**Kick-off: LoRaWAN spot water leak sensor**

Facility managers want to know about a leaking pipe or cooling unit before the floor is ruined. We will build them a battery-powered radio transmitter for the wall, with a small water probe on a cable that watches one spot at floor level. Plan for 30,000 a year.

**What it must do**
- Raise a LoRaWAN alarm at 868 MHz before standing water is 5 mm deep.
- Report the temperature and humidity of the room's air.
- Be set up by a phone held against the closed front.
- Run five years on its battery. Some customers will pay for eight years, from the same housing.

**Where it lives**
- Indoors and in plant rooms, -20 to 60 °C, IP67 (1 m of water for 30 minutes).
- The transmitter hangs up to 1.2 m above the floor.
- It is in public view, so its front and its wall mounting show no screws.

**Limits**
- Transmitter: at most 120 mm high, 95 mm wide and 30 mm deep, with everything that sticks out.
- Probe: at most 25 mm wide, 45 mm high and 10 mm deep, with its fixing.
- Mass: at most 150 g without the cable, with either battery option.

**Loads**
- 20 N pull on the cable.
- 100 N push on the transmitter's front, from someone leaning on it.
- 10 N on the sensing end of the probe, from a broom.

**Installation and service**
- Installers carry ST2.9 pan head screws (ISO 7049, head 5.6 mm across and 2.4 mm high). They drill by hand, so the spacing of two holes can be 1 mm off.
- A technician changes the battery with a cross-head screwdriver and leaves all wiring connected.

**Cost**
Factory cost is to stay under 30 euros, packed, with the five-year battery. Processes and suppliers are open.

## Design

**What five and eight years ask of the battery**

I allow the electronics a mean of 0.3 mW. At 3.6 V that is 83 µA, or 3.65 Ah over five years (43,800 h) and 5.8 Ah over eight. Cold and a long idle life point to lithium thionyl chloride.

An AA-size cell of this chemistry holds about 2.6 Ah, which is too little. A C-size cell is 26.2 mm across; with a 2 mm floor, a 2.1 mm front and 0.5 mm off the wall it makes 30.8 mm, over the 30 mm limit. The ER18505 (18.5 x 50.5 mm, 4 Ah, 28 g) fits. One cell is meant to serve five years and two eight, so the housing gets two bays and ships with one filled, which helps the cost.

End to end, two cells and four contacts take 2 x 50.5 + 4 x 3.2 = 114 mm, and the cable's exit pushes that past 120 mm. The cells therefore stand side by side, with their axes 19.2 mm apart.

Such a cell gives little current, and sending takes about 0.35 W. A capacitor on the board supplies each packet and the cell refills it slowly.

**A case that opens from behind**

A front lid would let the unit stay on the wall for a battery change, but its screws would show. I put the seam 6.5 mm from the wall and drive four screws from behind. The price is that the unit comes off the wall for each new cell.

Board, probe cable and air sensor all sit in the cover. The base then lifts off with no wire attached, and the cells lie open.

Both shells are UV-stable PC-ABS, injection moulded. The volume pays for the tools, and plastic lets the radio through. The shells weigh roughly 50 g; in aluminium they would add about 70 g and break the mass limit even with one cell.

**27 mm of depth**

From the wall outwards: 0.5 mm gap, 2 mm floor, 1 mm for a foam pad, 18.5 mm cell, 2.9 mm, and the 2.1 mm front. A board laid over the cells would leave 1.7 mm for its screw posts. Instead the board has two slots, 14 x 50 mm, into which the cells dip. Its front face lies 4.6 mm behind the cover's inner face, and the 2 x 6 screws get 4.8 mm of thread.

The slots also stop a cell after 0.4 mm if the unit is knocked, before the contacts overbend. Plus and minus signs are moulded under each bay. They don't stop a fresh cell from charging a spent or reversed one beside it, which can burst a lithium cell. Each bay therefore has a low-leakage Schottky diode in series on the board, which blocks that current. I allow it a drop of 0.3 V, which at 83 µA takes 25 µW of the 0.3 mW. The model shows the board without its electronic parts, these diodes included.

**Keeping 1 m of water out**

Welding the case is cheap but rules out a new battery. A silicone cord, 1.6 x 2.4 mm, lies in a groove in the base, and a tongue on the cover presses it. The cover's rim lands on the base's outer lip, so the squeeze does not depend on the screwdriver: 0.7 of 2.4 mm, or 29%. The cord's 3.3 mm² fills 73% of the 4.5 mm² left in the groove.

The cord passes inside the screws. Outside them, each screw hole would need its own seal.

With only four screws, the base wants to bow between them. An inner lip rises 6.5 mm above the seam to stiffen it. Where it meets the cable's locknut, the air sensor and the cells' shoulders it is cut lower. If someone fits the base upside down, this lip lands on the locknut's ribs and the case stays visibly open.

**Hanging on hand-drilled holes**

Two ears carry the screws, 73.8 mm apart. Each slot is 4 mm long for a 2.9 mm screw, so the spacing may be 1.1 mm off. Only a pad under each ear touches the wall; tightening the screws does not bend the sealed back. Silicone caps hide the heads and are meant to prise out.

**Cable out, air in**

Both openings are in the underside, where water drains off, and one slide in the cover's mould forms both. The cable leaves through a bought M8 gland for 2 to 5 mm cable. A sealed plug and socket would cost more and is not asked for. Two ribs inside hold the locknut, so it needs no spanner.

The air vent sits beside the gland: a bought PTFE membrane, stuck in a well from outside so that water presses it onto its seat. Behind it, the humidity sensor sits on a finger of the board, inside a soft silicone cup. The cup closes against a 5° ramp in the cover as the board goes in, so the sensor feels room air and not the air round the radio.

**The probe at the floor**

Two nickel-plated brass pins, 1.6 mm thick and 9 mm apart, stand 3 mm out of a TPU body moulded over them and the end of the 3 mm cable. The 7.4 mm between the pins leaves room for the wall screw's 4 mm hole. A broom's 10 N, on a lever of 5 mm because the body is soft, bends a pin with 124 MPa; a 0.8 mm pin would see eight times that and bend. The pins run up past the screw hole, so the loose cores stay clear of it.

**How the rest is made**

- Gasket, caps and sensor cup: pressed silicone, with the flash away from sealing or visible faces.
- Board: 1.2 mm FR4, etched, with its parts on the side that faces the base.
- Cell contacts: phosphor bronze strip, stamped, folded and nickel plated, then soldered in slots.
- Pins: cold headed, which wastes no brass.
- Pad and rating label: die cut from self-adhesive sheet.
- Bought: gland, cell, membrane, NFC coil, screws and cable.

The NFC coil is stuck behind the front, mostly below the cells, on ferrite that screens it from the board.

**Order of assembly**

1. Solder the contacts to the board and press on the sensor cup. Mould the probe onto its cable.
2. Fit coil, membrane, locknut and gland body to the cover.
3. Screw in the board and plug in the coil.
4. Thread the cable through the gland, connect it and tighten the nut.
5. Press in the cell.
6. Fit pad, gasket and label to the base, then close the case and test it with air.
7. The installer presses in the ear caps.

**Check against the brief**

- Transmitter size: met, 105.6 x 85.3 x 27 mm with gland and ears, against 120 x 95 x 30 mm.
- Probe size: met, 18 mm wide, 37 mm high from pin tips to boot, 8.4 mm deep over the screw's head; the limits are 25, 45 and 10 mm.
- Mass: met, about 100 g with one cell and 128 g with two, of 150 g allowed.
- Battery life: 3.65 of 4 Ah in five years, which leaves little for self-discharge, and 5.8 of 8 Ah in eight. To be tested, above all with an aged cell in the cold. The sending interval that keeps the mean to 0.3 mW must be worked out first.
- Alarm by 5 mm: to be tested. With the tips set 1 mm above the floor, play at the screw adds 0.55 mm.
- Hanging height of 1.2 m: met, with 1.5 m of cable.
- IP67: to be tested. The margin is thin. I estimate that bowing and creep leave 19% squeeze between the screws, and about 14% at the worst tolerances.
- -20 to 60 °C: to be tested.
- Cable pull of 20 N: to be tested. Only thread friction keeps the gland's nut tight.
- Push of 100 N: to be tested. The back can sink 0.5 mm before it rests on the wall.
- Broom load of 10 N: 124 MPa in the pin. Annealed C260 yields at about 100 MPa and half-hard at about 350, so the pin's drawing must call for half-hard wire, not annealed after heading. The body's hold on it is to be tested, and so is the single wall screw's hold against turning.
- Wall screws and 1 mm error: not shown. The slots give 2 x 0.55 = 1.1 mm as drawn, which leaves 0.1 mm for moulding tolerances; they must be lengthened unless the mould holds that.
- No visible screws on the transmitter: met, with the case screws behind and caps over the wall screws. The probe's screw head does show; whether it may is a question for the buyer.
- Battery change: not proven. A cross-head driver turns every screw and no wire is disconnected, but the unit and the probe's screw come off the wall first. Prising the caps out with that driver is to be tested; they have no notch for it, and need one if it slips. Button, lamp and socket are also reached only with the base off.
- Phone set-up, radio range and air readings: to be tested.
- Cost: not costed. One fitted cell, one slide, screws that form their own thread and a stock gland serve it.

design.py (build123d, millimetres) builds the pieces and their assembly, and ends with product, the parts list, where each made piece names the folder of its shop programs. Its other words: bodies: what moves as one, the first standing still; joins: how the copies of a body hold; flexible: thin and springy; cables: drawn only; order: each copy with the way it comes from, and how far; show: about six seconds of the product at work; stands: false if it is held, hung or bolted down; mounted: what a wall, door or bench holds; yearly: how many are made in a year; spec: the ratings, loads, sizes and flows of such a product; tools: tool points with their payload.

FILE: design.py
"""LoRaWAN spot water leak sensor: a sealed wall transmitter, and a two-pin probe on a cable."""
from math import atan2, cos, degrees, radians, sin, tan

from build123d import *


# Case, seen from the front: X right, Y up, Z out from the wall; UV-stable PC-ABS
WIDTH, HEIGHT, DEPTH = 65, 88, 27
SIDE_R, END_R, CORNER_R, EDGE_R = 210, 160, 15, 9.5
RIM = 6.5  # height of the seam between base and cover
WALL, ROOF, FLOOR = 2.5, 2.1, 2
STAND_OFF = 0.5  # only two pads under the ears touch the wall, so that the wall screws don't bend the base
FLOOR_Z, ROOF_Z = STAND_OFF + FLOOR, DEPTH - ROOF
DRAFT, INNER_DRAFT, RIB_DRAFT = 1.5, 1, 0.6
RIB, ROOT_R = 1.1, 0.6  # a rib at its tip; small blends
TRAY_R, TRAY_CORNER_R = FLOOR / 2, 1.25  # blends inside the base: floor to wall, and wall to wall beside the screws

# Seal and case screws; the seal line passes inside the screws
SEAL_INSET, SEAL_ROUND_SCREW, SEAL_BEND = 2, 3.3, 2.5
CORD_W, CORD_H, SQUEEZE = 1.6, 2.4, 0.7  # oval, 30 Shore A, drawn free; the tongue presses it by 29% when the rim meets the base
NIBS, NIB_D, NIB_H = 16, 2.3, 0.6  # they keep the gasket in its groove when the base is off
GROOVE_W, GROOVE_DEPTH, TONGUE_W, LIP_W = 2, 2.8, 1, 1.2
LIP_TOP = 13  # the inner lip rises into the cover, and keeps the base from bowing between the screws
LIP_AT_GLAND, LIP_AT_VENT, LIP_AT_CELLS, NOTCH_W, NOTCH_R = 6, 11.5, 9, 17, 6.2
SCREW_X, SCREW_Y, SCREW_D, SCREW_L = 23.5, 36.2, 2.5, 12
SCREW_HOLE, SCREW_WELL, SCREW_SEAT, PILOT_D, PILOT_DEPTH = 2.7, 5.2, 2.7, 2.1, 15.5
SCREWS = [(i * SCREW_X, j * SCREW_Y) for i in (-1, 1) for j in (-1, 1)]

# Ears and their caps; the wall screws are ST2.9 pan heads (ISO 7049, head 5.6 x 2.4)
EAR_SPAN, EAR_TIP_R, EAR_ANGLE, EAR_EDGE_R = 85.3, 11, 34, 0.4
EAR_PITCH, CAP_W = 73.8, 8.7  # leave a rim of 1 at the tips, which the melt can fill
CAP_L, CAP_CROWN, CAP_CROWN_R = 13, 0.9, 12
CAP_DEPTH, CAP_WALL, CAP_ROOM, CAP_ROOM_L, CAP_LEAD = 3.6, 0.85, 2.9, 9, 0.25  # the hollow clears the head anywhere in its slot
BEAD_END, BEAD_SIDE, BEAD_H, BEAD_ANGLE = 0.3, 0.1, 1.2, 30  # the bead grips mostly at the cap's thick ends, away from the head
EAR_SLOT_W, EAR_SLOT_L, EAR_WALL = 3.2, 4, 1.8  # the slots lie along the pitch, which may be 1.1 off
EARS = [(i * EAR_PITCH / 2, 0) for i in (-1, 1)]

# Cable gland M8 x 1.25; its heights count from the seat on the cover
GLAND_X, GLAND_SEAT = -8, 43.1
GLAND_Z, GLAND_WALL = 13.5, 2.5
GLAND_D, GLAND_PITCH, GLAND_THREAD, GLAND_HOLE, GLAND_BORE = 8, 1.25, 8, 8.2, 5.2
GLAND_AF, WASHER_D, WASHER_T, HEX_TOP = 12.5, 11, 1.8, 6.4
NUT_AF, NUT_FLANGE_D, NUT_LOW, NUT_HEX_LOW, NUT_HEX_TOP, GLAND_H = 12.5, 14.5, 7.5, 8.5, 15, 18.5
DOME_D, NECK_D, NECK_TOP, SLEEVE_D = 12, 10, 13.5, 7  # neck and sleeve
LOCKNUT_AF, LOCKNUT_T, TRAP_W = 12, 3.5, 12.4  # two ribs hold the locknut by its flats
CABLE_D, CORE_D = 3, 1  # PVC; two cores of 26 AWG

# Cell bays for ER18505
CELL_D, CELL_L, POLE_D, POLE_H = 18.5, 50.5, 6, 1.3
BAY_X, BAY_Y, BAY_Z = 9.6, 9.5, 12.75
CRADLE_PITCH, CRADLE_W, CRADLE_TOP = 34, 40, 9.5
PAD_W, PAD_L, PAD_T = 34, 24, 1.5
SIGN_L, SIGN_W, SIGN_H, SIGN_Y = 6, 1, 0.3, 11  # plus and minus, raised under each bay

# Board; its parts face the base
BOARD_T, BOARD_Z, BOARD_INSET = 1.2, 20.3, 3.5
BOARD_FACE = BOARD_Z - BOARD_T
BOARD_SCREW_D, BOARD_SCREW_L, BOARD_HOLE, POST_D, POST_HOLE, POST_HOLE_DEPTH = 2, 6, 2.2, 4.4, 1.6, 5.3
POSTS = [(i * 23, y) for i in (-1, 1) for y in (-19, 26)]
BAY_SLOT_W, BAY_SLOT_L, BAY_SLOT_Y = 14, 50, BAY_Y - POLE_H / 2  # its ends stop the can before a knock overbends a contact
BOARD_END, FINGER_W, FINGER_L = -35.2, 5, 4.1  # the air sensor sits on a finger at the lower end, away from the radio's heat
TERMINAL_X, TERMINAL_Y, TERMINAL_PITCH = -22, -26.2, 2.54
COIL_W, COIL_L, COIL_T, COIL_Y = 25, 15, 0.3, -21
PLUG_X, PLUG_Y, PLUG_PITCH = 16.5, -28.5, 1  # the coil's plug, JST SH

# Cell contact: an upright with a folded leaf, which stands on two folded cheeks with a leg each
STRIP_T, CONTACT_W, UPRIGHT_H = 0.3, 7, 14.5
FOLD_R, FOLD_ANGLE, CREST_R, CREST_ANGLE, TAIL_L = 0.8, 172, 1.5, 42, 1.2
PRELOAD = 7  # degrees by which the leaf stands further out without a cell: 1.1 mm, about 3 N on the pole
CHEEK_R, CHEEK_LOW, CHEEK_H = 0.9, 1.8, 4
HEEL, TOE, SOLE_H = -1.6, 2.3, 1.2  # heel and toe set the contact square on the board, and the heel takes the spring's moment
LEG_Y, LEG_W, LEG_L, LEG_SLOT_W, LEG_SLOT_L = (HEEL + TOE) / 2, 2.6, 2.2, 0.6, 3
LEAN = radians(180 - FOLD_ANGLE)
FOLD_MID, CREST_MID, CHEEK_MID = (radius + STRIP_T / 2 for radius in (FOLD_R, CREST_R, CHEEK_R))
CHEEK = [(CHEEK_MID, CHEEK_LOW), (CHEEK_MID, SOLE_H), (HEEL, SOLE_H), (HEEL, 0), (LEG_Y - LEG_W / 2, 0), (LEG_Y - LEG_W / 2, -LEG_L),
         (LEG_Y + LEG_W / 2, -LEG_L), (LEG_Y + LEG_W / 2, 0), (TOE, 0), (TOE, CHEEK_H), (CHEEK_MID, CHEEK_H)]
LEG_X = CONTACT_W / 2 + CHEEK_MID
LEAF_L = (UPRIGHT_H + (FOLD_MID - CREST_MID) * sin(LEAN) - (BOARD_FACE - BAY_Z)) / cos(LEAN)
REACH = FOLD_MID * (1 + cos(LEAN)) + LEAF_L * sin(LEAN) + CREST_MID * (1 - cos(LEAN)) + STRIP_T / 2
CONTACTS = [Pos(i * BAY_X, BAY_Y + j * (CELL_L / 2 + REACH), BOARD_T) * Rot(Z=90 + 90 * j) for i in (-1, 1) for j in (1, -1)]
LEGS = [[tuple((place * Pos(i * LEG_X, LEG_Y)).position)[:2] for i in (-1, 1)] for place in CONTACTS]

# Air vent in the underside beside the gland; its membrane is stuck in a shallow well, where water presses it on
VENT_X, VENT_Z, VENT_SEAT, VENT_WALL, VENT_HOLE = -GLAND_X, 15.5, 41.8, 1.4, 3.5
WELL_D, MEMBRANE_D, MEMBRANE_T = 7.4, 7, 0.2

# Sensor chamber: a soft cup on the board's finger, whose rim wedges against a ramp behind the vent
COLLAR_W, COLLAR_H, COLLAR_R, COLLAR_WALL, COLLAR_FLOOR = 8.4, 8.8, 1.5, 1, 1.2
COLLAR_GRIP, COLLAR_SQUEEZE, RAMP_ANGLE, RAMP_W, RAMP_LOW = 0.2, 0.3, 5, 9.4, 12
COLLAR_Z = BOARD_Z + COLLAR_WALL - COLLAR_H / 2

# Rating label
LABEL_W, LABEL_L, LABEL_T, LABEL_Y, LABEL_RECESS, PATCH_R = 40, 28, 0.2, 12, 0.3, 2

# Probe: origin in the middle of its lower end
PROBE_W, PROBE_H, SHOULDER_Y, SHOULDER_R = 18, 27.5, 21.5, 3.5
SIDE_ROUND, END_ROUND = 3, 0.8
PROBE_T, HOLLOW_W, HOLLOW_L, HOLLOW_Y, HOLLOW_DEPTH = 7, 4, 7.5, 5.7, 4.5  # cored from the back
BOOT_D, BOOT_TIP_D, BOOT_L = 6.4, 4.8, 6.5
EYE_Y, EYE_D, RING_D, RING_DEPTH = 13.2, 4, 7, 1
DOT_X, DOT_Y, DOT_D = 2.25, 19.3, 1
DOT_DEPTH = 1.5  # blind, well short of the cores
PIN_D, PIN_PITCH, PIN_OUT, PIN_TIP_R = 1.6, 9, 3, 0.5
PIN_L, PIN_HEAD_D, PIN_HEAD_H, CUP_DEPTH, JACKET_Y = 21, 2.4, 1.8, 1, 23.5  # the pins reach past the eye, so no loose core can be swept onto it
CORE_WAY = [(0.6, JACKET_Y), (0.6, 22.4), (PIN_PITCH / 2, 19), (PIN_PITCH / 2, PIN_L - PIN_OUT - CUP_DEPTH)]

# Places on the wall
CASE_Z, PROBE_X = 92.5, 121
# The cable is 1.5 m long; a short run of it is drawn
CABLE_RUN = [(-10, -13, 25), (-15, -13, 21), (-24, -12, 19), (-33, -11, 13.5), (-27, -10, 8.5), (-15, -9, 5.5), (6, -8, 2.5), (25, -8, 1.5), (45, -7, 2.3),
             (64, -5, 5), (76, -4, 12.5), (83.5, -3.5, 27), (87.5, -3.5, 47), (88.5, -3.5, 73), (89, -3.5, 99), (91, -3.5, 117), (95, -3.5, 127),
             (102, -3.5, 130), (109, -3.5, 126.5), (115, -3.5, 115), (118, -3.5, 96), (120, -3.5, 69)]

BOTTOM = (Align.CENTER, Align.CENTER, Align.MIN)


def outline(inset=0):
    """The case's barrel outline at the seam."""
    w, h = WIDTH / 2 - inset, HEIGHT / 2 - inset
    with BuildSketch() as plan:
        Rectangle(2 * WIDTH, 2 * HEIGHT)
        for half, radius, turn in ((w, SIDE_R - inset, 0), (h, END_R - inset, 90)):
            for side in (turn, turn + 180):
                with Locations(Rot(Z=side) * Pos(radius - half, 0)):
                    Circle(radius, mode=Mode.INTERSECT)
        fillet(plan.vertices(), CORNER_R - inset)
    return plan.sketch


def seal_line(inward=0):
    """The area inside the gasket's centre line, or inside a parallel to it that lies so much further in."""
    with BuildSketch() as centre:
        add(outline(SEAL_INSET))
        with Locations(*[Pos(x, y) * Rot(Z=degrees(atan2(y, x))) for x, y in SCREWS]):
            Circle(SEAL_ROUND_SCREW, mode=Mode.SUBTRACT)
        fillet(centre.vertices(Select.LAST), SEAL_BEND)
    with BuildSketch() as plan:
        with BuildLine():
            for arc in centre.face().outer_wire().order_edges():
                ThreePointArc(*[arc @ t + Vector(0, 0, inward).cross(arc % t) for t in (0, 0.5, 1)])
        make_face()
    return plan.sketch


def drafted(plan, inset, start, end, angle):
    """The prism of plan(inset) from one height to another, narrowing by the draft angle."""
    with BuildPart() as prism:
        for z in (start, end):
            with BuildSketch(Plane.XY.offset(z)):
                add(plan(inset + abs(z - start) * tan(radians(angle))))
        loft(ruled=True)
    return prism.part


def pillow(inset=0):
    """The cover's solid form, or the form that lies so far inside it."""
    with BuildPart() as form:
        with BuildSketch(Plane.XY.offset(RIM)):
            add(outline(inset))
        extrude(amount=DEPTH - RIM - inset, taper=DRAFT)
        fillet(form.faces().sort_by(Axis.Z)[-1].edges(), EDGE_R - inset)
    return form.part


def saddles(tip, root, play):
    """Two ribs across both bays, from the height of their tips to that of their roots, hollowed for the cells."""
    with BuildPart() as ribs:
        with BuildSketch(Plane.XY.offset(tip)):
            with Locations((0, BAY_Y)), GridLocations(0, CRADLE_PITCH, 1, 2):
                Rectangle(CRADLE_W, RIB)
        extrude(amount=root - tip, taper=-RIB_DRAFT)
        with Locations((-BAY_X, BAY_Y, BAY_Z), (BAY_X, BAY_Y, BAY_Z)):
            Cylinder(CELL_D / 2 + play, CELL_L, rotation=(90, 0, 0), mode=Mode.SUBTRACT)
    return ribs.part


def downward(x, y, z):
    """The plane at that point which faces the case's lower end."""
    return Plane((x, y, z), x_dir=(1, 0, 0), z_dir=(0, -1, 0))


GLAND_PLANE, VENT_PLANE = downward(GLAND_X, -GLAND_SEAT, GLAND_Z), downward(VENT_X, -VENT_SEAT, VENT_Z)


def ramp_y(z):
    return VENT_WALL - VENT_SEAT + (z - VENT_Z) * tan(radians(RAMP_ANGLE))


def openings(length):
    """The holes for gland and vent, with the flat seats for washer and membrane."""
    with BuildPart() as holes:
        for plane, seat, hole in ((GLAND_PLANE, WASHER_D + 0.4, GLAND_HOLE), (VENT_PLANE, WELL_D, VENT_HOLE)):
            with Locations(plane):
                Cylinder(seat / 2, length, align=BOTTOM)
                Cylinder(hole / 2, 2 * GLAND_WALL + 1)
    return holes.part


def make_cover():
    with BuildPart() as room:
        add(drafted(seal_line, WALL - SEAL_INSET, RIM, DEPTH, INNER_DRAFT))
        add(pillow(ROOF), mode=Mode.INTERSECT)
        with BuildSketch(Plane.XY.offset(RIM)):  # flat seat for the locknut
            with Locations((GLAND_X, GLAND_WALL - GLAND_SEAT - (GLAND_Z + GLAND_D / 2 - RIM) * tan(radians(RIB_DRAFT)))):
                Rectangle(TRAP_W + RIB, WALL, align=(Align.CENTER, Align.MAX))
        extrude(amount=DEPTH - RIM, dir=(0, tan(radians(RIB_DRAFT)), 1), mode=Mode.SUBTRACT)
        with BuildSketch(Plane.XY.offset(RIM)):  # the locknut's ribs; a base that is turned end for end stops on them with its lip
            with Locations((GLAND_X, GLAND_WALL + LOCKNUT_T - GLAND_SEAT)), GridLocations(TRAP_W + RIB, 0, 2, 1):
                Rectangle(RIB, LOCKNUT_T + WALL, align=(Align.CENTER, Align.MAX))
        extrude(amount=DEPTH - RIM, taper=-RIB_DRAFT, mode=Mode.SUBTRACT)
        with BuildSketch(Plane.YZ.offset(VENT_X)):  # ramp for the sensor collar
            Polygon((-HEIGHT / 2, RAMP_LOW), (ramp_y(RAMP_LOW), RAMP_LOW), (ramp_y(DEPTH), DEPTH), (-HEIGHT / 2, DEPTH), align=None)
        extrude(amount=RAMP_W / 2, both=True, mode=Mode.SUBTRACT)
    with BuildPart() as cover:
        add(pillow())
        add(room.part, mode=Mode.SUBTRACT)
        with BuildSketch(Plane.XY.offset(RIM)):  # tongue
            add(seal_line(-TONGUE_W / 2))
            add(seal_line(TONGUE_W / 2), mode=Mode.SUBTRACT)
        extrude(amount=-(GROOVE_DEPTH - CORD_H + SQUEEZE))
        with BuildSketch(Plane.XY.offset(BOARD_Z)):  # board posts, and a rib that backs the board where a reversed cell lands
            with Locations(*POSTS):
                Circle(POST_D / 2)
            with Locations((0, BAY_SLOT_Y + BAY_SLOT_L / 2 + RIB / 2)):
                Rectangle(2 * BAY_X + BAY_SLOT_W, RIB)
        extrude(amount=ROOF_Z - BOARD_Z + 0.2, taper=-RIB_DRAFT)
        add(saddles(BOARD_Z, ROOF_Z + 0.2, 0.02))
        with BuildSketch(Plane.XY.offset(ROOF_Z)):  # polarity signs
            with Locations((0, BAY_Y)), GridLocations(2 * BAY_X, 2 * SIGN_Y, 2, 2):
                Rectangle(SIGN_L, SIGN_W)
            with Locations((-BAY_X, BAY_Y + SIGN_Y), (BAY_X, BAY_Y + SIGN_Y)):
                Rectangle(SIGN_W, SIGN_L)
        extrude(amount=-SIGN_H)
        with Locations(*[(x, y, BOARD_Z) for x, y in POSTS]):
            Cylinder(POST_HOLE / 2, POST_HOLE_DEPTH, align=BOTTOM, mode=Mode.SUBTRACT)
        with Locations(*[(x, y, RIM) for x, y in SCREWS]):
            Cone(PILOT_D / 2, PILOT_D / 2 - PILOT_DEPTH * tan(radians(RIB_DRAFT)), PILOT_DEPTH, align=BOTTOM, mode=Mode.SUBTRACT)
        add(openings(WALL), mode=Mode.SUBTRACT)
    return cover.part


def ear_plan(inset=0):
    """Both ears: a rhombus with round tips, most of which lies within the base."""
    slope = radians(EAR_ANGLE)
    apex = EAR_SPAN / 2 - EAR_TIP_R + (EAR_TIP_R - inset) / cos(slope)
    root = WIDTH / 2 - 4
    half = (apex - root) / tan(slope)
    with BuildSketch() as plan:
        Polygon((apex, 0), (root, half), (-root, half), (-apex, 0), (-root, -half), (root, -half), align=None)
        fillet([v for v in plan.vertices() if abs(v.Y) < 1], EAR_TIP_R - inset)
    return plan.sketch


def ear_core(inset=0):
    """The hollow in the upper half of the right ear."""
    with BuildSketch() as plan:
        with Locations((0, CAP_L / 2 + RIB + inset)):
            Rectangle(WIDTH, HEIGHT, align=Align.MIN)
        add(ear_plan(EAR_WALL + inset), mode=Mode.INTERSECT)
        add(outline(-ROOT_R / 2 - inset), mode=Mode.SUBTRACT)
        fillet(plan.vertices(), ROOT_R)
    return plan.sketch


def back_hollows():
    """What is sunk into the base from behind: screw wells and holes, and the cored ears."""
    with BuildPart() as hollows:
        add(drafted(ear_core, 0, 0, RIM - FLOOR, INNER_DRAFT))
        mirror(about=Plane.XZ)
        mirror(about=Plane.YZ)
        with Locations(*SCREWS):
            Cylinder(SCREW_WELL / 2, SCREW_SEAT, align=BOTTOM)
            Cone(SCREW_HOLE / 2 + RIM * tan(radians(INNER_DRAFT)), SCREW_HOLE / 2, RIM, align=BOTTOM)
    return hollows.part


def tray_plan(inset=0):
    """The room inside the base's inner lip."""
    inward = GROOVE_W / 2 + LIP_W + inset
    with BuildSketch() as plan:
        add(outline(SEAL_INSET + inward))
        with Locations(*[Pos(x, y) * Rot(Z=degrees(atan2(y, x))) for x, y in SCREWS]):
            Circle(SEAL_ROUND_SCREW + inward, mode=Mode.SUBTRACT)
        fillet(plan.vertices(Select.LAST), TRAY_CORNER_R - inset)
    return plan.sketch


def make_base():
    with BuildPart() as base:
        add(drafted(ear_plan, 0, STAND_OFF, RIM, INNER_DRAFT))
        fillet(base.faces().sort_by(Axis.Z)[-1].edges(), EAR_EDGE_R)
        add(drafted(outline, 0, RIM, STAND_OFF, -INNER_DRAFT))
        fillet(base.faces().sort_by(Axis.Z)[0].edges(), ROOT_R)
        with BuildSketch():  # pads
            with Locations(*EARS):
                SlotOverall(CAP_L, CAP_W, rotation=90)
        extrude(amount=STAND_OFF)
        add(drafted(seal_line, -GROOVE_W / 2, RIM, RIM - GROOVE_DEPTH, RIB_DRAFT), mode=Mode.SUBTRACT)  # gasket groove
        add(drafted(seal_line, GROOVE_W / 2, RIM - GROOVE_DEPTH, LIP_TOP, RIB_DRAFT))  # inner lip
        for x, height in ((GLAND_X, LIP_AT_GLAND), (VENT_X, LIP_AT_VENT)):  # lowered under the locknut and the sensor collar
            with BuildSketch(Plane.XY.offset(height)):
                with Locations((x, -HEIGHT / 2)):
                    Rectangle(NOTCH_W, HEIGHT / 4)
                add(seal_line(), mode=Mode.INTERSECT)
            extrude(amount=LIP_TOP, taper=-INNER_DRAFT, mode=Mode.SUBTRACT)
        with BuildSketch(Plane.XY.offset(LIP_AT_CELLS)):  # and round the upper screws, where it passes the cells' shoulders
            with Locations((-SCREW_X, SCREW_Y), (SCREW_X, SCREW_Y)):
                Circle(NOTCH_R)
        extrude(amount=LIP_TOP, taper=-INNER_DRAFT, mode=Mode.SUBTRACT)
        add(drafted(tray_plan, 0, LIP_TOP, FLOOR_Z, INNER_DRAFT), mode=Mode.SUBTRACT)  # tray
        fillet(base.edges().filter_by_position(Axis.Z, FLOOR_Z - 0.01, FLOOR_Z + 0.01), TRAY_R)
        with BuildSketch(Plane.XY.offset(RIM)):  # pockets for the wall screws' heads and the caps
            with Locations(*EARS):
                SlotOverall(CAP_L, CAP_W, rotation=90)
        extrude(amount=-CAP_DEPTH, taper=RIB_DRAFT, mode=Mode.SUBTRACT)
        add(saddles(CRADLE_TOP, FLOOR_Z, 0.2))
        add(back_hollows(), mode=Mode.SUBTRACT)
        with BuildSketch():
            with Locations(*EARS):
                SlotOverall(EAR_SLOT_L, EAR_SLOT_W)
        extrude(amount=RIM, mode=Mode.SUBTRACT)
        with BuildSketch(Plane.XY.offset(STAND_OFF)):
            with Locations((0, LABEL_Y)):
                RectangleRounded(LABEL_W + 1, LABEL_L + 1, PATCH_R + 0.5)
        extrude(amount=LABEL_RECESS, mode=Mode.SUBTRACT)
    return base.part


def make_gasket():
    path = seal_line().wire()
    with BuildPart() as gasket:
        with BuildSketch(Plane(path @ 0, x_dir=(0, 0, 1), z_dir=path % 0)):
            SlotOverall(CORD_H, CORD_W)
        sweep(path=path)
        with Locations(*[path @ ((n + 0.5) / NIBS) for n in range(NIBS)]):
            Cylinder(NIB_D / 2, NIB_H)
    return gasket.part


def make_ear_cap():
    with BuildPart() as cap:
        with BuildSketch(Plane.XY.offset(-CAP_DEPTH)):
            SlotOverall(CAP_L, CAP_W, rotation=90)
        extrude(amount=CAP_DEPTH + CAP_CROWN + 1)
        with Locations((0, 0, CAP_CROWN - CAP_CROWN_R)):
            Cylinder(CAP_CROWN_R, 2 * CAP_L, rotation=(90, 0, 0), mode=Mode.INTERSECT)
        with BuildSketch(Plane.XY.offset(-CAP_DEPTH / 2)):  # bead that grips the pocket
            SlotOverall(CAP_L + 2 * BEAD_END, CAP_W + 2 * BEAD_SIDE, rotation=90)
        extrude(amount=BEAD_H / 2, both=True, taper=BEAD_ANGLE)
        with BuildSketch(Plane.XY.offset(-CAP_DEPTH)):
            SlotOverall(CAP_ROOM_L, CAP_W - 2 * CAP_WALL, rotation=90)
        extrude(amount=CAP_ROOM, mode=Mode.SUBTRACT)
        chamfer(cap.faces().sort_by(Axis.Z)[0].edges(), CAP_LEAD)
    return cap.part

def make_sensor_collar():
    """Stands on its floor at z = 0; drawn free."""
    depth = BOARD_END - ramp_y(COLLAR_Z) + COLLAR_SQUEEZE
    with BuildPart() as collar:
        with BuildSketch():
            RectangleRounded(COLLAR_W, COLLAR_H, COLLAR_R)
        extrude(amount=2 * depth)
        split(bisect_by=Plane(Pos(0, 0, depth) * Rot(X=-RAMP_ANGLE)), keep=Keep.BOTTOM)
        with BuildSketch(Plane.XY.offset(COLLAR_FLOOR)):
            RectangleRounded(COLLAR_W - 2 * COLLAR_WALL, COLLAR_H - 2 * COLLAR_WALL, COLLAR_R - COLLAR_WALL)
        extrude(amount=depth, mode=Mode.SUBTRACT)
        with Locations((0, BOARD_Z - BOARD_T / 2 - COLLAR_Z)):  # slot that grips the finger
            Box(FINGER_W - COLLAR_GRIP, BOARD_T - COLLAR_GRIP, depth, mode=Mode.SUBTRACT)
    return collar.part

def make_vent_membrane():
    with BuildPart() as membrane:
        Cylinder(MEMBRANE_D / 2, MEMBRANE_T, align=BOTTOM)
    return membrane.part


def patch(width, length, thickness):
    with BuildPart() as sheet:
        with BuildSketch():
            RectangleRounded(width, length, PATCH_R)
        extrude(amount=thickness)
    return sheet.part


def make_cell_pad():
    return patch(PAD_W, PAD_L, PAD_T)


def make_label():
    return patch(LABEL_W, LABEL_L, LABEL_T)


def make_nfc_coil():
    return patch(COIL_W, COIL_L, COIL_T)


def board_plan():
    """The board seen from its parts side, so that X is the case's -X."""
    with BuildSketch() as plan:
        add(seal_line(BOARD_INSET - SEAL_INSET))
        with Locations((0, BOARD_END)):  # room for the locknut, the sensor collar and the coil's lead
            Rectangle(WIDTH, HEIGHT, align=(Align.CENTER, Align.MAX), mode=Mode.SUBTRACT)
        with Locations((-VENT_X, BOARD_END)):
            Rectangle(FINGER_W, 2 * FINGER_L)
        fillet([v for v in plan.vertices() if v.Y < BOARD_END + 0.1], 0.5)
        with Locations((-BAY_X, BAY_SLOT_Y), (BAY_X, BAY_SLOT_Y)):  # the cells dip into these
            RectangleRounded(BAY_SLOT_W, BAY_SLOT_L, 1, mode=Mode.SUBTRACT)
    return plan.sketch


def make_board():
    with BuildPart() as board:
        with BuildSketch():
            add(board_plan())
            with Locations(*POSTS):
                Circle(BOARD_HOLE / 2, mode=Mode.SUBTRACT)
            with Locations(*[leg for pair in LEGS for leg in pair]):
                SlotOverall(LEG_SLOT_L, LEG_SLOT_W, rotation=90, mode=Mode.SUBTRACT)
        extrude(amount=BOARD_T)
    return board.part


def make_cell_contact():
    """Stands on the board at z = 0, and presses toward +y."""
    with BuildPart() as contact:
        with BuildSketch(Plane.YZ.offset(LEG_X)):
            Polygon(*CHEEK, align=None)
        extrude(amount=STRIP_T / 2, both=True)
        with BuildSketch(Plane.XY.offset(CHEEK_LOW)):
            with BuildLine():
                JernArc((CONTACT_W / 2, 0), (1, 0), CHEEK_MID, 90)
            trace(line_width=STRIP_T)
        extrude(amount=CHEEK_H - CHEEK_LOW, dir=(0, 0, 1))
        mirror(about=Plane.YZ)
        with BuildSketch(Plane.YZ):
            with BuildLine():
                upright = Line((0, CHEEK_LOW), (0, UPRIGHT_H))
                fold = JernArc(upright @ 1, upright % 1, FOLD_MID, -FOLD_ANGLE)
                leaf = Line(fold @ 1, fold @ 1 + (fold % 1) * LEAF_L)
                crest = JernArc(leaf @ 1, leaf % 1, CREST_MID, -CREST_ANGLE)
                Line(crest @ 1, crest @ 1 + (crest % 1) * TAIL_L)
            trace(line_width=STRIP_T)
        extrude(amount=CONTACT_W / 2, both=True)
    return contact.part


def make_cell():
    with BuildPart() as cell:
        Cylinder(CELL_D / 2, CELL_L - POLE_H, align=BOTTOM)
        fillet(cell.edges().filter_by(GeomType.CIRCLE), 0.6)
        Cylinder(POLE_D / 2, CELL_L, align=BOTTOM)
    return cell.part


def turned(*corners):
    """A round solid about Z from its (radius, height) corners."""
    with BuildPart() as solid:
        with BuildSketch(Plane.XZ):
            Polygon(*corners, align=None)
        revolve(axis=Axis.Z)
    return solid.part


def hexagon(across_flats, low, high):
    with BuildPart() as prism:
        with BuildSketch(Plane.XY.offset(low)):
            RegularPolygon(across_flats / 2, 6, major_radius=False)
        extrude(amount=high - low)
    return prism.part


def make_gland_body():
    """The fingers at its mouth that close on the sleeve are left out"""
    with BuildPart() as body:
        add(hexagon(GLAND_AF, WASHER_T, HEX_TOP))
        with Locations((0, 0, WASHER_T - GLAND_THREAD)):
            Cylinder(GLAND_D / 2, GLAND_THREAD, align=BOTTOM)
        with Locations((0, 0, HEX_TOP)):
            Cylinder(NECK_D / 2, NECK_TOP - HEX_TOP, align=BOTTOM)
        Cylinder(GLAND_BORE / 2, 2 * GLAND_H, mode=Mode.SUBTRACT)
        with Locations((0, 0, NUT_HEX_LOW)):
            Cylinder(SLEEVE_D / 2, GLAND_H, align=BOTTOM, mode=Mode.SUBTRACT)
    return body.part


def make_gland_sleeve():
    bore, r = CABLE_D / 2 - 0.1, SLEEVE_D / 2
    return turned((bore, NUT_HEX_LOW), (r, NUT_HEX_LOW), (r, NUT_HEX_TOP), (GLAND_BORE / 2 + 0.2, GLAND_H - 1), (bore, GLAND_H - 1))


def make_gland_nut():
    with BuildPart() as nut:
        with Locations((0, 0, NUT_HEX_TOP)):
            Cone(DOME_D / 2, DOME_D / 2 - 0.4, GLAND_H - NUT_HEX_TOP, align=BOTTOM)
        fillet(nut.faces().sort_by(Axis.Z)[-1].edges(), 1.5)
        add(hexagon(NUT_AF, NUT_HEX_LOW, NUT_HEX_TOP))
        with Locations((0, 0, NUT_LOW)):
            Cylinder(NUT_FLANGE_D / 2, NUT_HEX_LOW - NUT_LOW, align=BOTTOM)
        mouth = GLAND_BORE / 2  # thread, then the cone that squeezes the sleeve
        add(turned((0, NUT_LOW), (NECK_D / 2, NUT_LOW), (NECK_D / 2, NUT_HEX_TOP - 0.5), (SLEEVE_D / 2, NUT_HEX_TOP - 0.5), (mouth, GLAND_H - 1.2), (mouth, GLAND_H), (0, GLAND_H)), mode=Mode.SUBTRACT)
    return nut.part


def make_gland_washer():
    free = WASHER_T + 0.3
    return turned((GLAND_D / 2, 0), (WASHER_D / 2, 0), (WASHER_D / 2, free), (GLAND_D / 2, free))


def make_gland_locknut():
    with BuildPart() as nut:
        add(hexagon(LOCKNUT_AF, -GLAND_WALL - LOCKNUT_T, -GLAND_WALL))
        Cylinder(GLAND_D / 2, GLAND_H, mode=Mode.SUBTRACT)
    return nut.part


def tapping_screw(d, length):
    """Pan head screw for plastics, with a cross recess."""
    head_r, head_h = 0.95 * d, 0.83 * d
    with BuildPart() as screw:
        add(turned((0, -length), (0.1 * d, -length), (d / 2, 0.8 * d - length), (d / 2, 0), (head_r, 0), (head_r, head_h), (0, head_h)))
        fillet(screw.faces().sort_by(Axis.Z)[-1].edges(), 0.35 * d)
        with Locations((0, 0, head_h)):
            for turn in (0, 90):
                Box(d, 0.22 * d, d, rotation=(0, 0, turn), mode=Mode.SUBTRACT)
    return screw.part


def make_case_screw():
    return tapping_screw(SCREW_D, SCREW_L)


def make_board_screw():
    return tapping_screw(BOARD_SCREW_D, BOARD_SCREW_L)


def make_electrode():
    """Tip at z = 0; the head anchors it in the probe, and its cup takes the core."""
    with BuildPart() as pin:
        Cylinder(PIN_D / 2, PIN_L, align=BOTTOM)
        fillet(pin.faces().sort_by(Axis.Z)[0].edges(), PIN_TIP_R)
        with Locations((0, 0, PIN_L - PIN_HEAD_H)):
            Cylinder(PIN_HEAD_D / 2, PIN_HEAD_H, align=BOTTOM)
        with Locations((0, 0, PIN_L - CUP_DEPTH)):
            Cylinder(CORE_D / 2, CUP_DEPTH, align=BOTTOM, mode=Mode.SUBTRACT)
    return pin.part


PINS = [Pos(i * PIN_PITCH / 2, -PIN_OUT) * Rot(X=-90) for i in (-1, 1)]


def probe_insert(beyond=0):
    """What lies in the probe's mould: the cable's end, and its two cores soldered into the electrodes."""
    with BuildPart() as insert:
        with BuildLine() as way:
            FilletPolyline(*CORE_WAY, radius=1.5)
        with BuildSketch(Plane.XZ.offset(-JACKET_Y)):
            with Locations((CORE_WAY[0][0], 0)):
                Circle(CORE_D / 2)
        sweep(path=way.line)
        add(PINS[1] * make_electrode())
        mirror(about=Plane.YZ)
        with BuildSketch(Plane.XZ.offset(-JACKET_Y)):
            Circle(CABLE_D / 2)
        extrude(amount=JACKET_Y - PROBE_H - BOOT_L - beyond)
    return insert.part


def probe_form():
    """The probe's outside."""
    with BuildPart() as probe:
        with BuildSketch() as plan:
            side = [(PROBE_W / 2, 0), (PROBE_W / 2, SHOULDER_Y), (BOOT_D / 2, PROBE_H)]
            Polygon(*side, *[(-x, y) for x, y in reversed(side)], align=None)
            fillet([v for v in plan.vertices() if v.Y > 1], SHOULDER_R)
        extrude(amount=PROBE_T / 2, both=True)
        fillet([e for e in probe.edges().filter_by(Plane.XY) if e.center().Y > 1], SIDE_ROUND)
        fillet(probe.faces().sort_by(Axis.Y)[0].edges(), END_ROUND)
        with Locations(Pos(0, PROBE_H - SIDE_ROUND) * Rot(X=-90)):
            Cone(BOOT_D / 2, BOOT_TIP_D / 2, BOOT_L + SIDE_ROUND, align=BOTTOM)
        fillet(probe.faces().sort_by(Axis.Y)[-1].edges(), END_ROUND / 2)
        with Locations((0, EYE_Y, PROBE_T / 2)):  # for an ST2.9 pan head
            CounterBoreHole(EYE_D / 2, RING_D / 2, RING_DEPTH)
        with Locations((-DOT_X, DOT_Y, PROBE_T / 2), (DOT_X, DOT_Y, PROBE_T / 2)):  # the two dots
            Hole(DOT_D / 2, DOT_DEPTH)
        with BuildSketch(Plane.XY.offset(-PROBE_T / 2)):
            with Locations((0, HOLLOW_Y)):
                SlotOverall(HOLLOW_L, HOLLOW_W, rotation=90)
        extrude(amount=HOLLOW_DEPTH, taper=DRAFT, mode=Mode.SUBTRACT)
    return probe.part


def make_probe_body():
    with BuildPart() as probe:
        add(probe_form())
        add(probe_insert(), mode=Mode.SUBTRACT)
    return probe.part


CASE = Pos(0, 0, CASE_Z) * Rot(X=90)
BOARD = CASE * Pos(0, 0, BOARD_Z) * Rot(Y=180)
GLAND = CASE * Location(GLAND_PLANE)
PROBE = Pos(PROBE_X, -PROBE_T / 2, PIN_OUT) * Rot(X=90)


def at(place, *point):
    return list((place * Pos(*point)).position)


def cable(d, finish, points):
    """A cable that runs smoothly through the points."""
    ways = [(Vector(b) - Vector(p)).normalized() + (Vector(p) - Vector(a)).normalized() for a, p, b in zip(points, points[1:], points[2:])]
    ways = [Vector(points[1]) - Vector(points[0]), *ways, Vector(points[-1]) - Vector(points[-2])]
    return {"d": d, "finish": finish, "through": [["frame", list(p), list(w.normalized())] for p, w in zip(points, ways)]}


JACKET = [at(CASE, TERMINAL_X + 8, TERMINAL_Y, GLAND_Z + 1), at(CASE, GLAND_X - 2, TERMINAL_Y - 2.5, GLAND_Z), at(GLAND, 0, 0, -GLAND_THREAD), at(GLAND, 0, 0, 0),
          at(GLAND, 0, 0, GLAND_H - 2), at(GLAND, 0, 0, GLAND_H), *CABLE_RUN,
          at(PROBE, 0, PROBE_H + 2 * BOOT_L), at(PROBE, 0, PROBE_H + BOOT_L), at(PROBE, 0, JACKET_Y)]


def core(side, finish):
    """From a pole of the board's terminal, through the jacket, into an electrode's cup."""
    pole = TERMINAL_Y + side * TERMINAL_PITCH / 2
    stripped = [at(CASE, TERMINAL_X + x, pole, BOARD_FACE - 2.5) for x in (0, 4)]
    return cable(CORE_D, finish, [*stripped, *[(x, y - side * CORE_D / 2, z) for x, y, z in JACKET[:-1]], *[at(PROBE, side * x, y) for x, y in CORE_WAY]])


def coil_lead(side):
    """From the coil round the board's lower end, and with slack to its plug."""
    x, top = PLUG_X + side * PLUG_PITCH / 2, ROOF_Z - COIL_T
    way = [(COIL_W / 2 - 1, COIL_Y - 5 + side * PLUG_PITCH / 2, top), (x, PLUG_Y - 2, top - 1.5), (x, BOARD_END - 1.5, BOARD_FACE), (x, BOARD_END - 1, LIP_TOP),
           (x, PLUG_Y - 3, RIM + 1), (x, PLUG_Y, LIP_TOP - 1), (x, PLUG_Y, BOARD_FACE - 3)]
    return cable(0.6, "black rubber", [at(CASE, *p) for p in way])


if __name__ == "__main__":
    cap, contact, electrode = make_ear_cap(), make_cell_contact(), make_electrode()
    case_screw, board_screw = make_case_screw(), make_board_screw()
    assembly = Compound(children=[
        CASE * make_base(),  # Base-1
        CASE * make_cover(),  # Cover-1
        CASE * Pos(0, 0, RIM - GROOVE_DEPTH + CORD_H / 2) * make_gasket(),  # Gasket-1
        *[CASE * Pos(x, y, SCREW_SEAT) * Rot(X=180) * case_screw for x, y in SCREWS],  # Case screw
        *[CASE * Pos(x, y, RIM) * cap for x, y in EARS],  # Ear cap
        CASE * Location(VENT_PLANE) * make_vent_membrane(),  # Vent membrane-1
        CASE * Location(downward(VENT_X, BOARD_END, COLLAR_Z)) * make_sensor_collar(),  # Sensor collar-1
        CASE * Pos(0, BAY_Y, FLOOR_Z) * make_cell_pad(),  # Cell pad-1
        CASE * Pos(0, LABEL_Y, STAND_OFF + LABEL_RECESS - LABEL_T) * make_label(),  # Label-1
        CASE * Pos(0, COIL_Y, ROOF_Z - COIL_T) * make_nfc_coil(),  # NFC coil-1
        BOARD * make_board(),  # Board-1
        *[BOARD * Pos(x, y, BOARD_T) * board_screw for x, y in POSTS],  # Board screw
        *[BOARD * place * contact for place in CONTACTS],  # Cell contact
        CASE * Pos(BAY_X, BAY_Y - CELL_L / 2, BAY_Z) * Rot(X=-90) * make_cell(),  # Cell-1
        GLAND * Rot(Z=30) * make_gland_body(),  # Gland body-1
        GLAND * make_gland_washer(),  # Gland washer-1
        GLAND * Rot(Z=30) * make_gland_locknut(),  # Gland locknut-1
        GLAND * make_gland_sleeve(),  # Gland sleeve-1
        GLAND * make_gland_nut(),  # Gland nut-1
        PROBE * make_probe_body(),  # Probe body-1
        *[PROBE * place * electrode for place in PINS],  # Electrode
    ])

FRONT, BEHIND, BELOW = [0, -1, 0], [0, 1, 0], [0, 0, -1]
GLAND_NAME = "cable gland M8 x 1.25, cable 2 to 5 mm, nylon, IP68, -40 to 100 C"
product = {
    "name": "LoRaWAN spot water leak sensor",
    "yearly": 30000,
    "pieces": {
        "Base": {"folder": "base", "material": "PC-ABS", "finish": "#e6e6e6 plastic"},
        "Cover": {"folder": "cover", "material": "PC-ABS", "finish": "white plastic"},
        "Gasket": {"folder": "gasket", "material": "silicone", "finish": "black rubber"},
        "Ear cap": {"folder": "ear_cap", "material": "silicone", "finish": "#eeeeee plastic"},
        "Sensor collar": {"folder": "sensor_collar", "material": "silicone", "finish": "black rubber"},
        "Cell pad": {"folder": "cell_pad", "material": "foam", "finish": "black rubber"},
        "Label": {"folder": "label", "material": "PET", "finish": "white plastic"},
        "Board": {"folder": "board", "material": "FR4", "finish": "green plastic"},
        "Cell contact": {"folder": "cell_contact", "material": "phosphor bronze", "finish": "nickel", "flexible": True},
        "Probe body": {"folder": "probe_body", "material": "TPU", "finish": "white plastic"},
        "Electrode": {"folder": "electrode", "material": "brass C260", "finish": "nickel"},
        "Case screw": {"bought": "TAPPING 2.5x12", "material": "stainless steel 304", "finish": "stainless steel"},
        "Board screw": {"bought": "TAPPING 2x6"},
        "Vent membrane": {"bought": "self-adhesive vent membrane, expanded PTFE on an acrylic adhesive ring, 7 x 3.5 mm, IP67", "material": "PTFE", "finish": "white plastic", "grams": 0.02},
        "NFC coil": {"bought": "flexible NFC antenna 13.56 MHz, 4.7 uH, 25 x 15, on ferrite, adhesive, 40 mm lead with JST SH plug", "material": "PET", "finish": "black plastic", "grams": 0.5},
        "Cell": {"bought": "lithium thionyl chloride cell ER18505, 3.6 V, 4 Ah, not rechargeable", "material": "stainless steel can with filling", "finish": "#5a4a9c plastic", "grams": 28},
        "Gland body": {"bought": GLAND_NAME, "material": "PA6", "finish": "#dcdcdc plastic", "grams": 1.1,
                       "threads": [{"male": True, "d": GLAND_D, "pitch": GLAND_PITCH, "from": [0, 0, WASHER_T], "to": [0, 0, WASHER_T - GLAND_THREAD]},
                                   {"male": True, "d": NECK_D, "pitch": GLAND_PITCH, "from": [0, 0, HEX_TOP], "to": [0, 0, NECK_TOP]}]},
        "Gland nut": {"bought": GLAND_NAME, "material": "PA6", "finish": "#dcdcdc plastic", "grams": 0.8,
                      "threads": [{"male": False, "d": NECK_D, "pitch": GLAND_PITCH, "from": [0, 0, NUT_LOW], "to": [0, 0, NUT_HEX_TOP - 0.5]}]},
        "Gland locknut": {"bought": GLAND_NAME, "material": "PA6", "finish": "#dcdcdc plastic", "grams": 0.3,
                          "threads": [{"male": False, "d": GLAND_D, "pitch": GLAND_PITCH, "from": [0, 0, -GLAND_WALL], "to": [0, 0, -GLAND_WALL - LOCKNUT_T]}]},
        "Gland sleeve": {"bought": GLAND_NAME, "material": "rubber EPDM", "finish": "black rubber", "grams": 0.3},
        "Gland washer": {"bought": GLAND_NAME, "material": "rubber EPDM", "finish": "#d0d0d0 plastic", "grams": 0.1},
    },
    "bodies": {"frame": []},
    "joins": [
        *[[f"Ear cap-{n}", "Base-1", "press"] for n in (1, 2)],
        *[[f"Cell contact-{n}", "Board-1", "solder"] for n in (1, 2, 3, 4)],
        *[["Probe body-1", f"Electrode-{n}", "overmould"] for n in (1, 2)],
        ["Sensor collar-1", "Board-1", "press"],
        ["Vent membrane-1", "Cover-1", "glue"],
        ["Cell pad-1", "Base-1", "glue"],
        ["Label-1", "Base-1", "glue"],
        ["NFC coil-1", "Cover-1", "glue"],
    ],
    "cables": [cable(CABLE_D, "#dedede plastic", JACKET), core(1, "red plastic"), core(-1, "black plastic"), coil_lead(1), coil_lead(-1)],
    "order": [
        {"put": ["Cover-1"]},
        {"put": ["NFC coil-1"], "from": BEHIND, "travel": 30},  # its lead hangs over the rim, and is plugged in once the board is screwed down
        {"put": ["Vent membrane-1", "Gland washer-1"], "from": BELOW, "travel": 10},
        {"put": ["Gland locknut-1"], "from": BEHIND, "travel": 20},
        {"put": ["Gland body-1"], "from": BELOW, "travel": 15},
        {"group": "board", "steps": [
            {"put": ["Board-1"]},
            {"put": [f"Cell contact-{n}" for n in (1, 2, 3, 4)], "from": BEHIND, "travel": 10},
            {"put": ["Sensor collar-1"], "from": BELOW, "travel": 10}]},
        {"put": ["@board"], "from": BEHIND, "travel": 30},
        {"put": [f"Board screw-{n}" for n in (1, 2, 3, 4)], "from": BEHIND, "travel": 30},
        # The probe's body is moulded round the electrodes and the cable's end, not pushed on
        {"group": "probe", "steps": [{"put": ["Electrode-1", "Electrode-2"]}, {"put": ["Probe body-1"], "from": [0, 0, 1], "travel": 25}]},
        # The cable's free end passes through nut, sleeve and gland body to the terminal before the nut is tightened
        {"put": ["@probe"], "from": FRONT, "travel": 20},
        {"put": ["Gland sleeve-1"], "from": BELOW, "travel": 15},
        {"put": ["Gland nut-1"], "from": BELOW, "travel": 15},
        {"put": ["Cell-1"], "from": BEHIND, "travel": 30},
        {"group": "back", "steps": [
            {"put": ["Base-1"]},
            {"put": ["Cell pad-1", "Gasket-1"], "from": FRONT, "travel": 25},
            {"put": ["Label-1"], "from": BEHIND, "travel": 10}]},
        {"put": ["@back"], "from": BEHIND, "travel": 30},
        {"put": [f"Case screw-{n}" for n in (1, 2, 3, 4)], "from": BEHIND, "travel": 20},
        {"put": ["Ear cap-1", "Ear cap-2"], "from": FRONT, "travel": 30},  # on site, over the wall screws, which are left out
    ],
    "show": [{"light": True, "seconds": 1.5}, {"light": False, "seconds": 1}, {"light": True, "seconds": 1.5}, {"light": False, "seconds": 1}],
    "stands": False,
    "mounted": ["Base-1", "Probe body-1"],

    "spec": {
        "size": [None, DEPTH, None], "grams": 100, "volts": 3.6, "ip": 67,
        "watts": 0.0003, "run_hours": 43800,  # mean power at most; 0.35 W while sending, which the pulse capacitor gives
        "mates": [],
        "swap": {"pull": FRONT, "grip": "Cover-1", "tools": True},  # after both caps and the three wall screws are out
        "loads": [{"on": "Gland nut-1", "newtons": 20, "way": BELOW}, {"on": "Cover-1", "newtons": 100, "way": BEHIND}],
    },
}
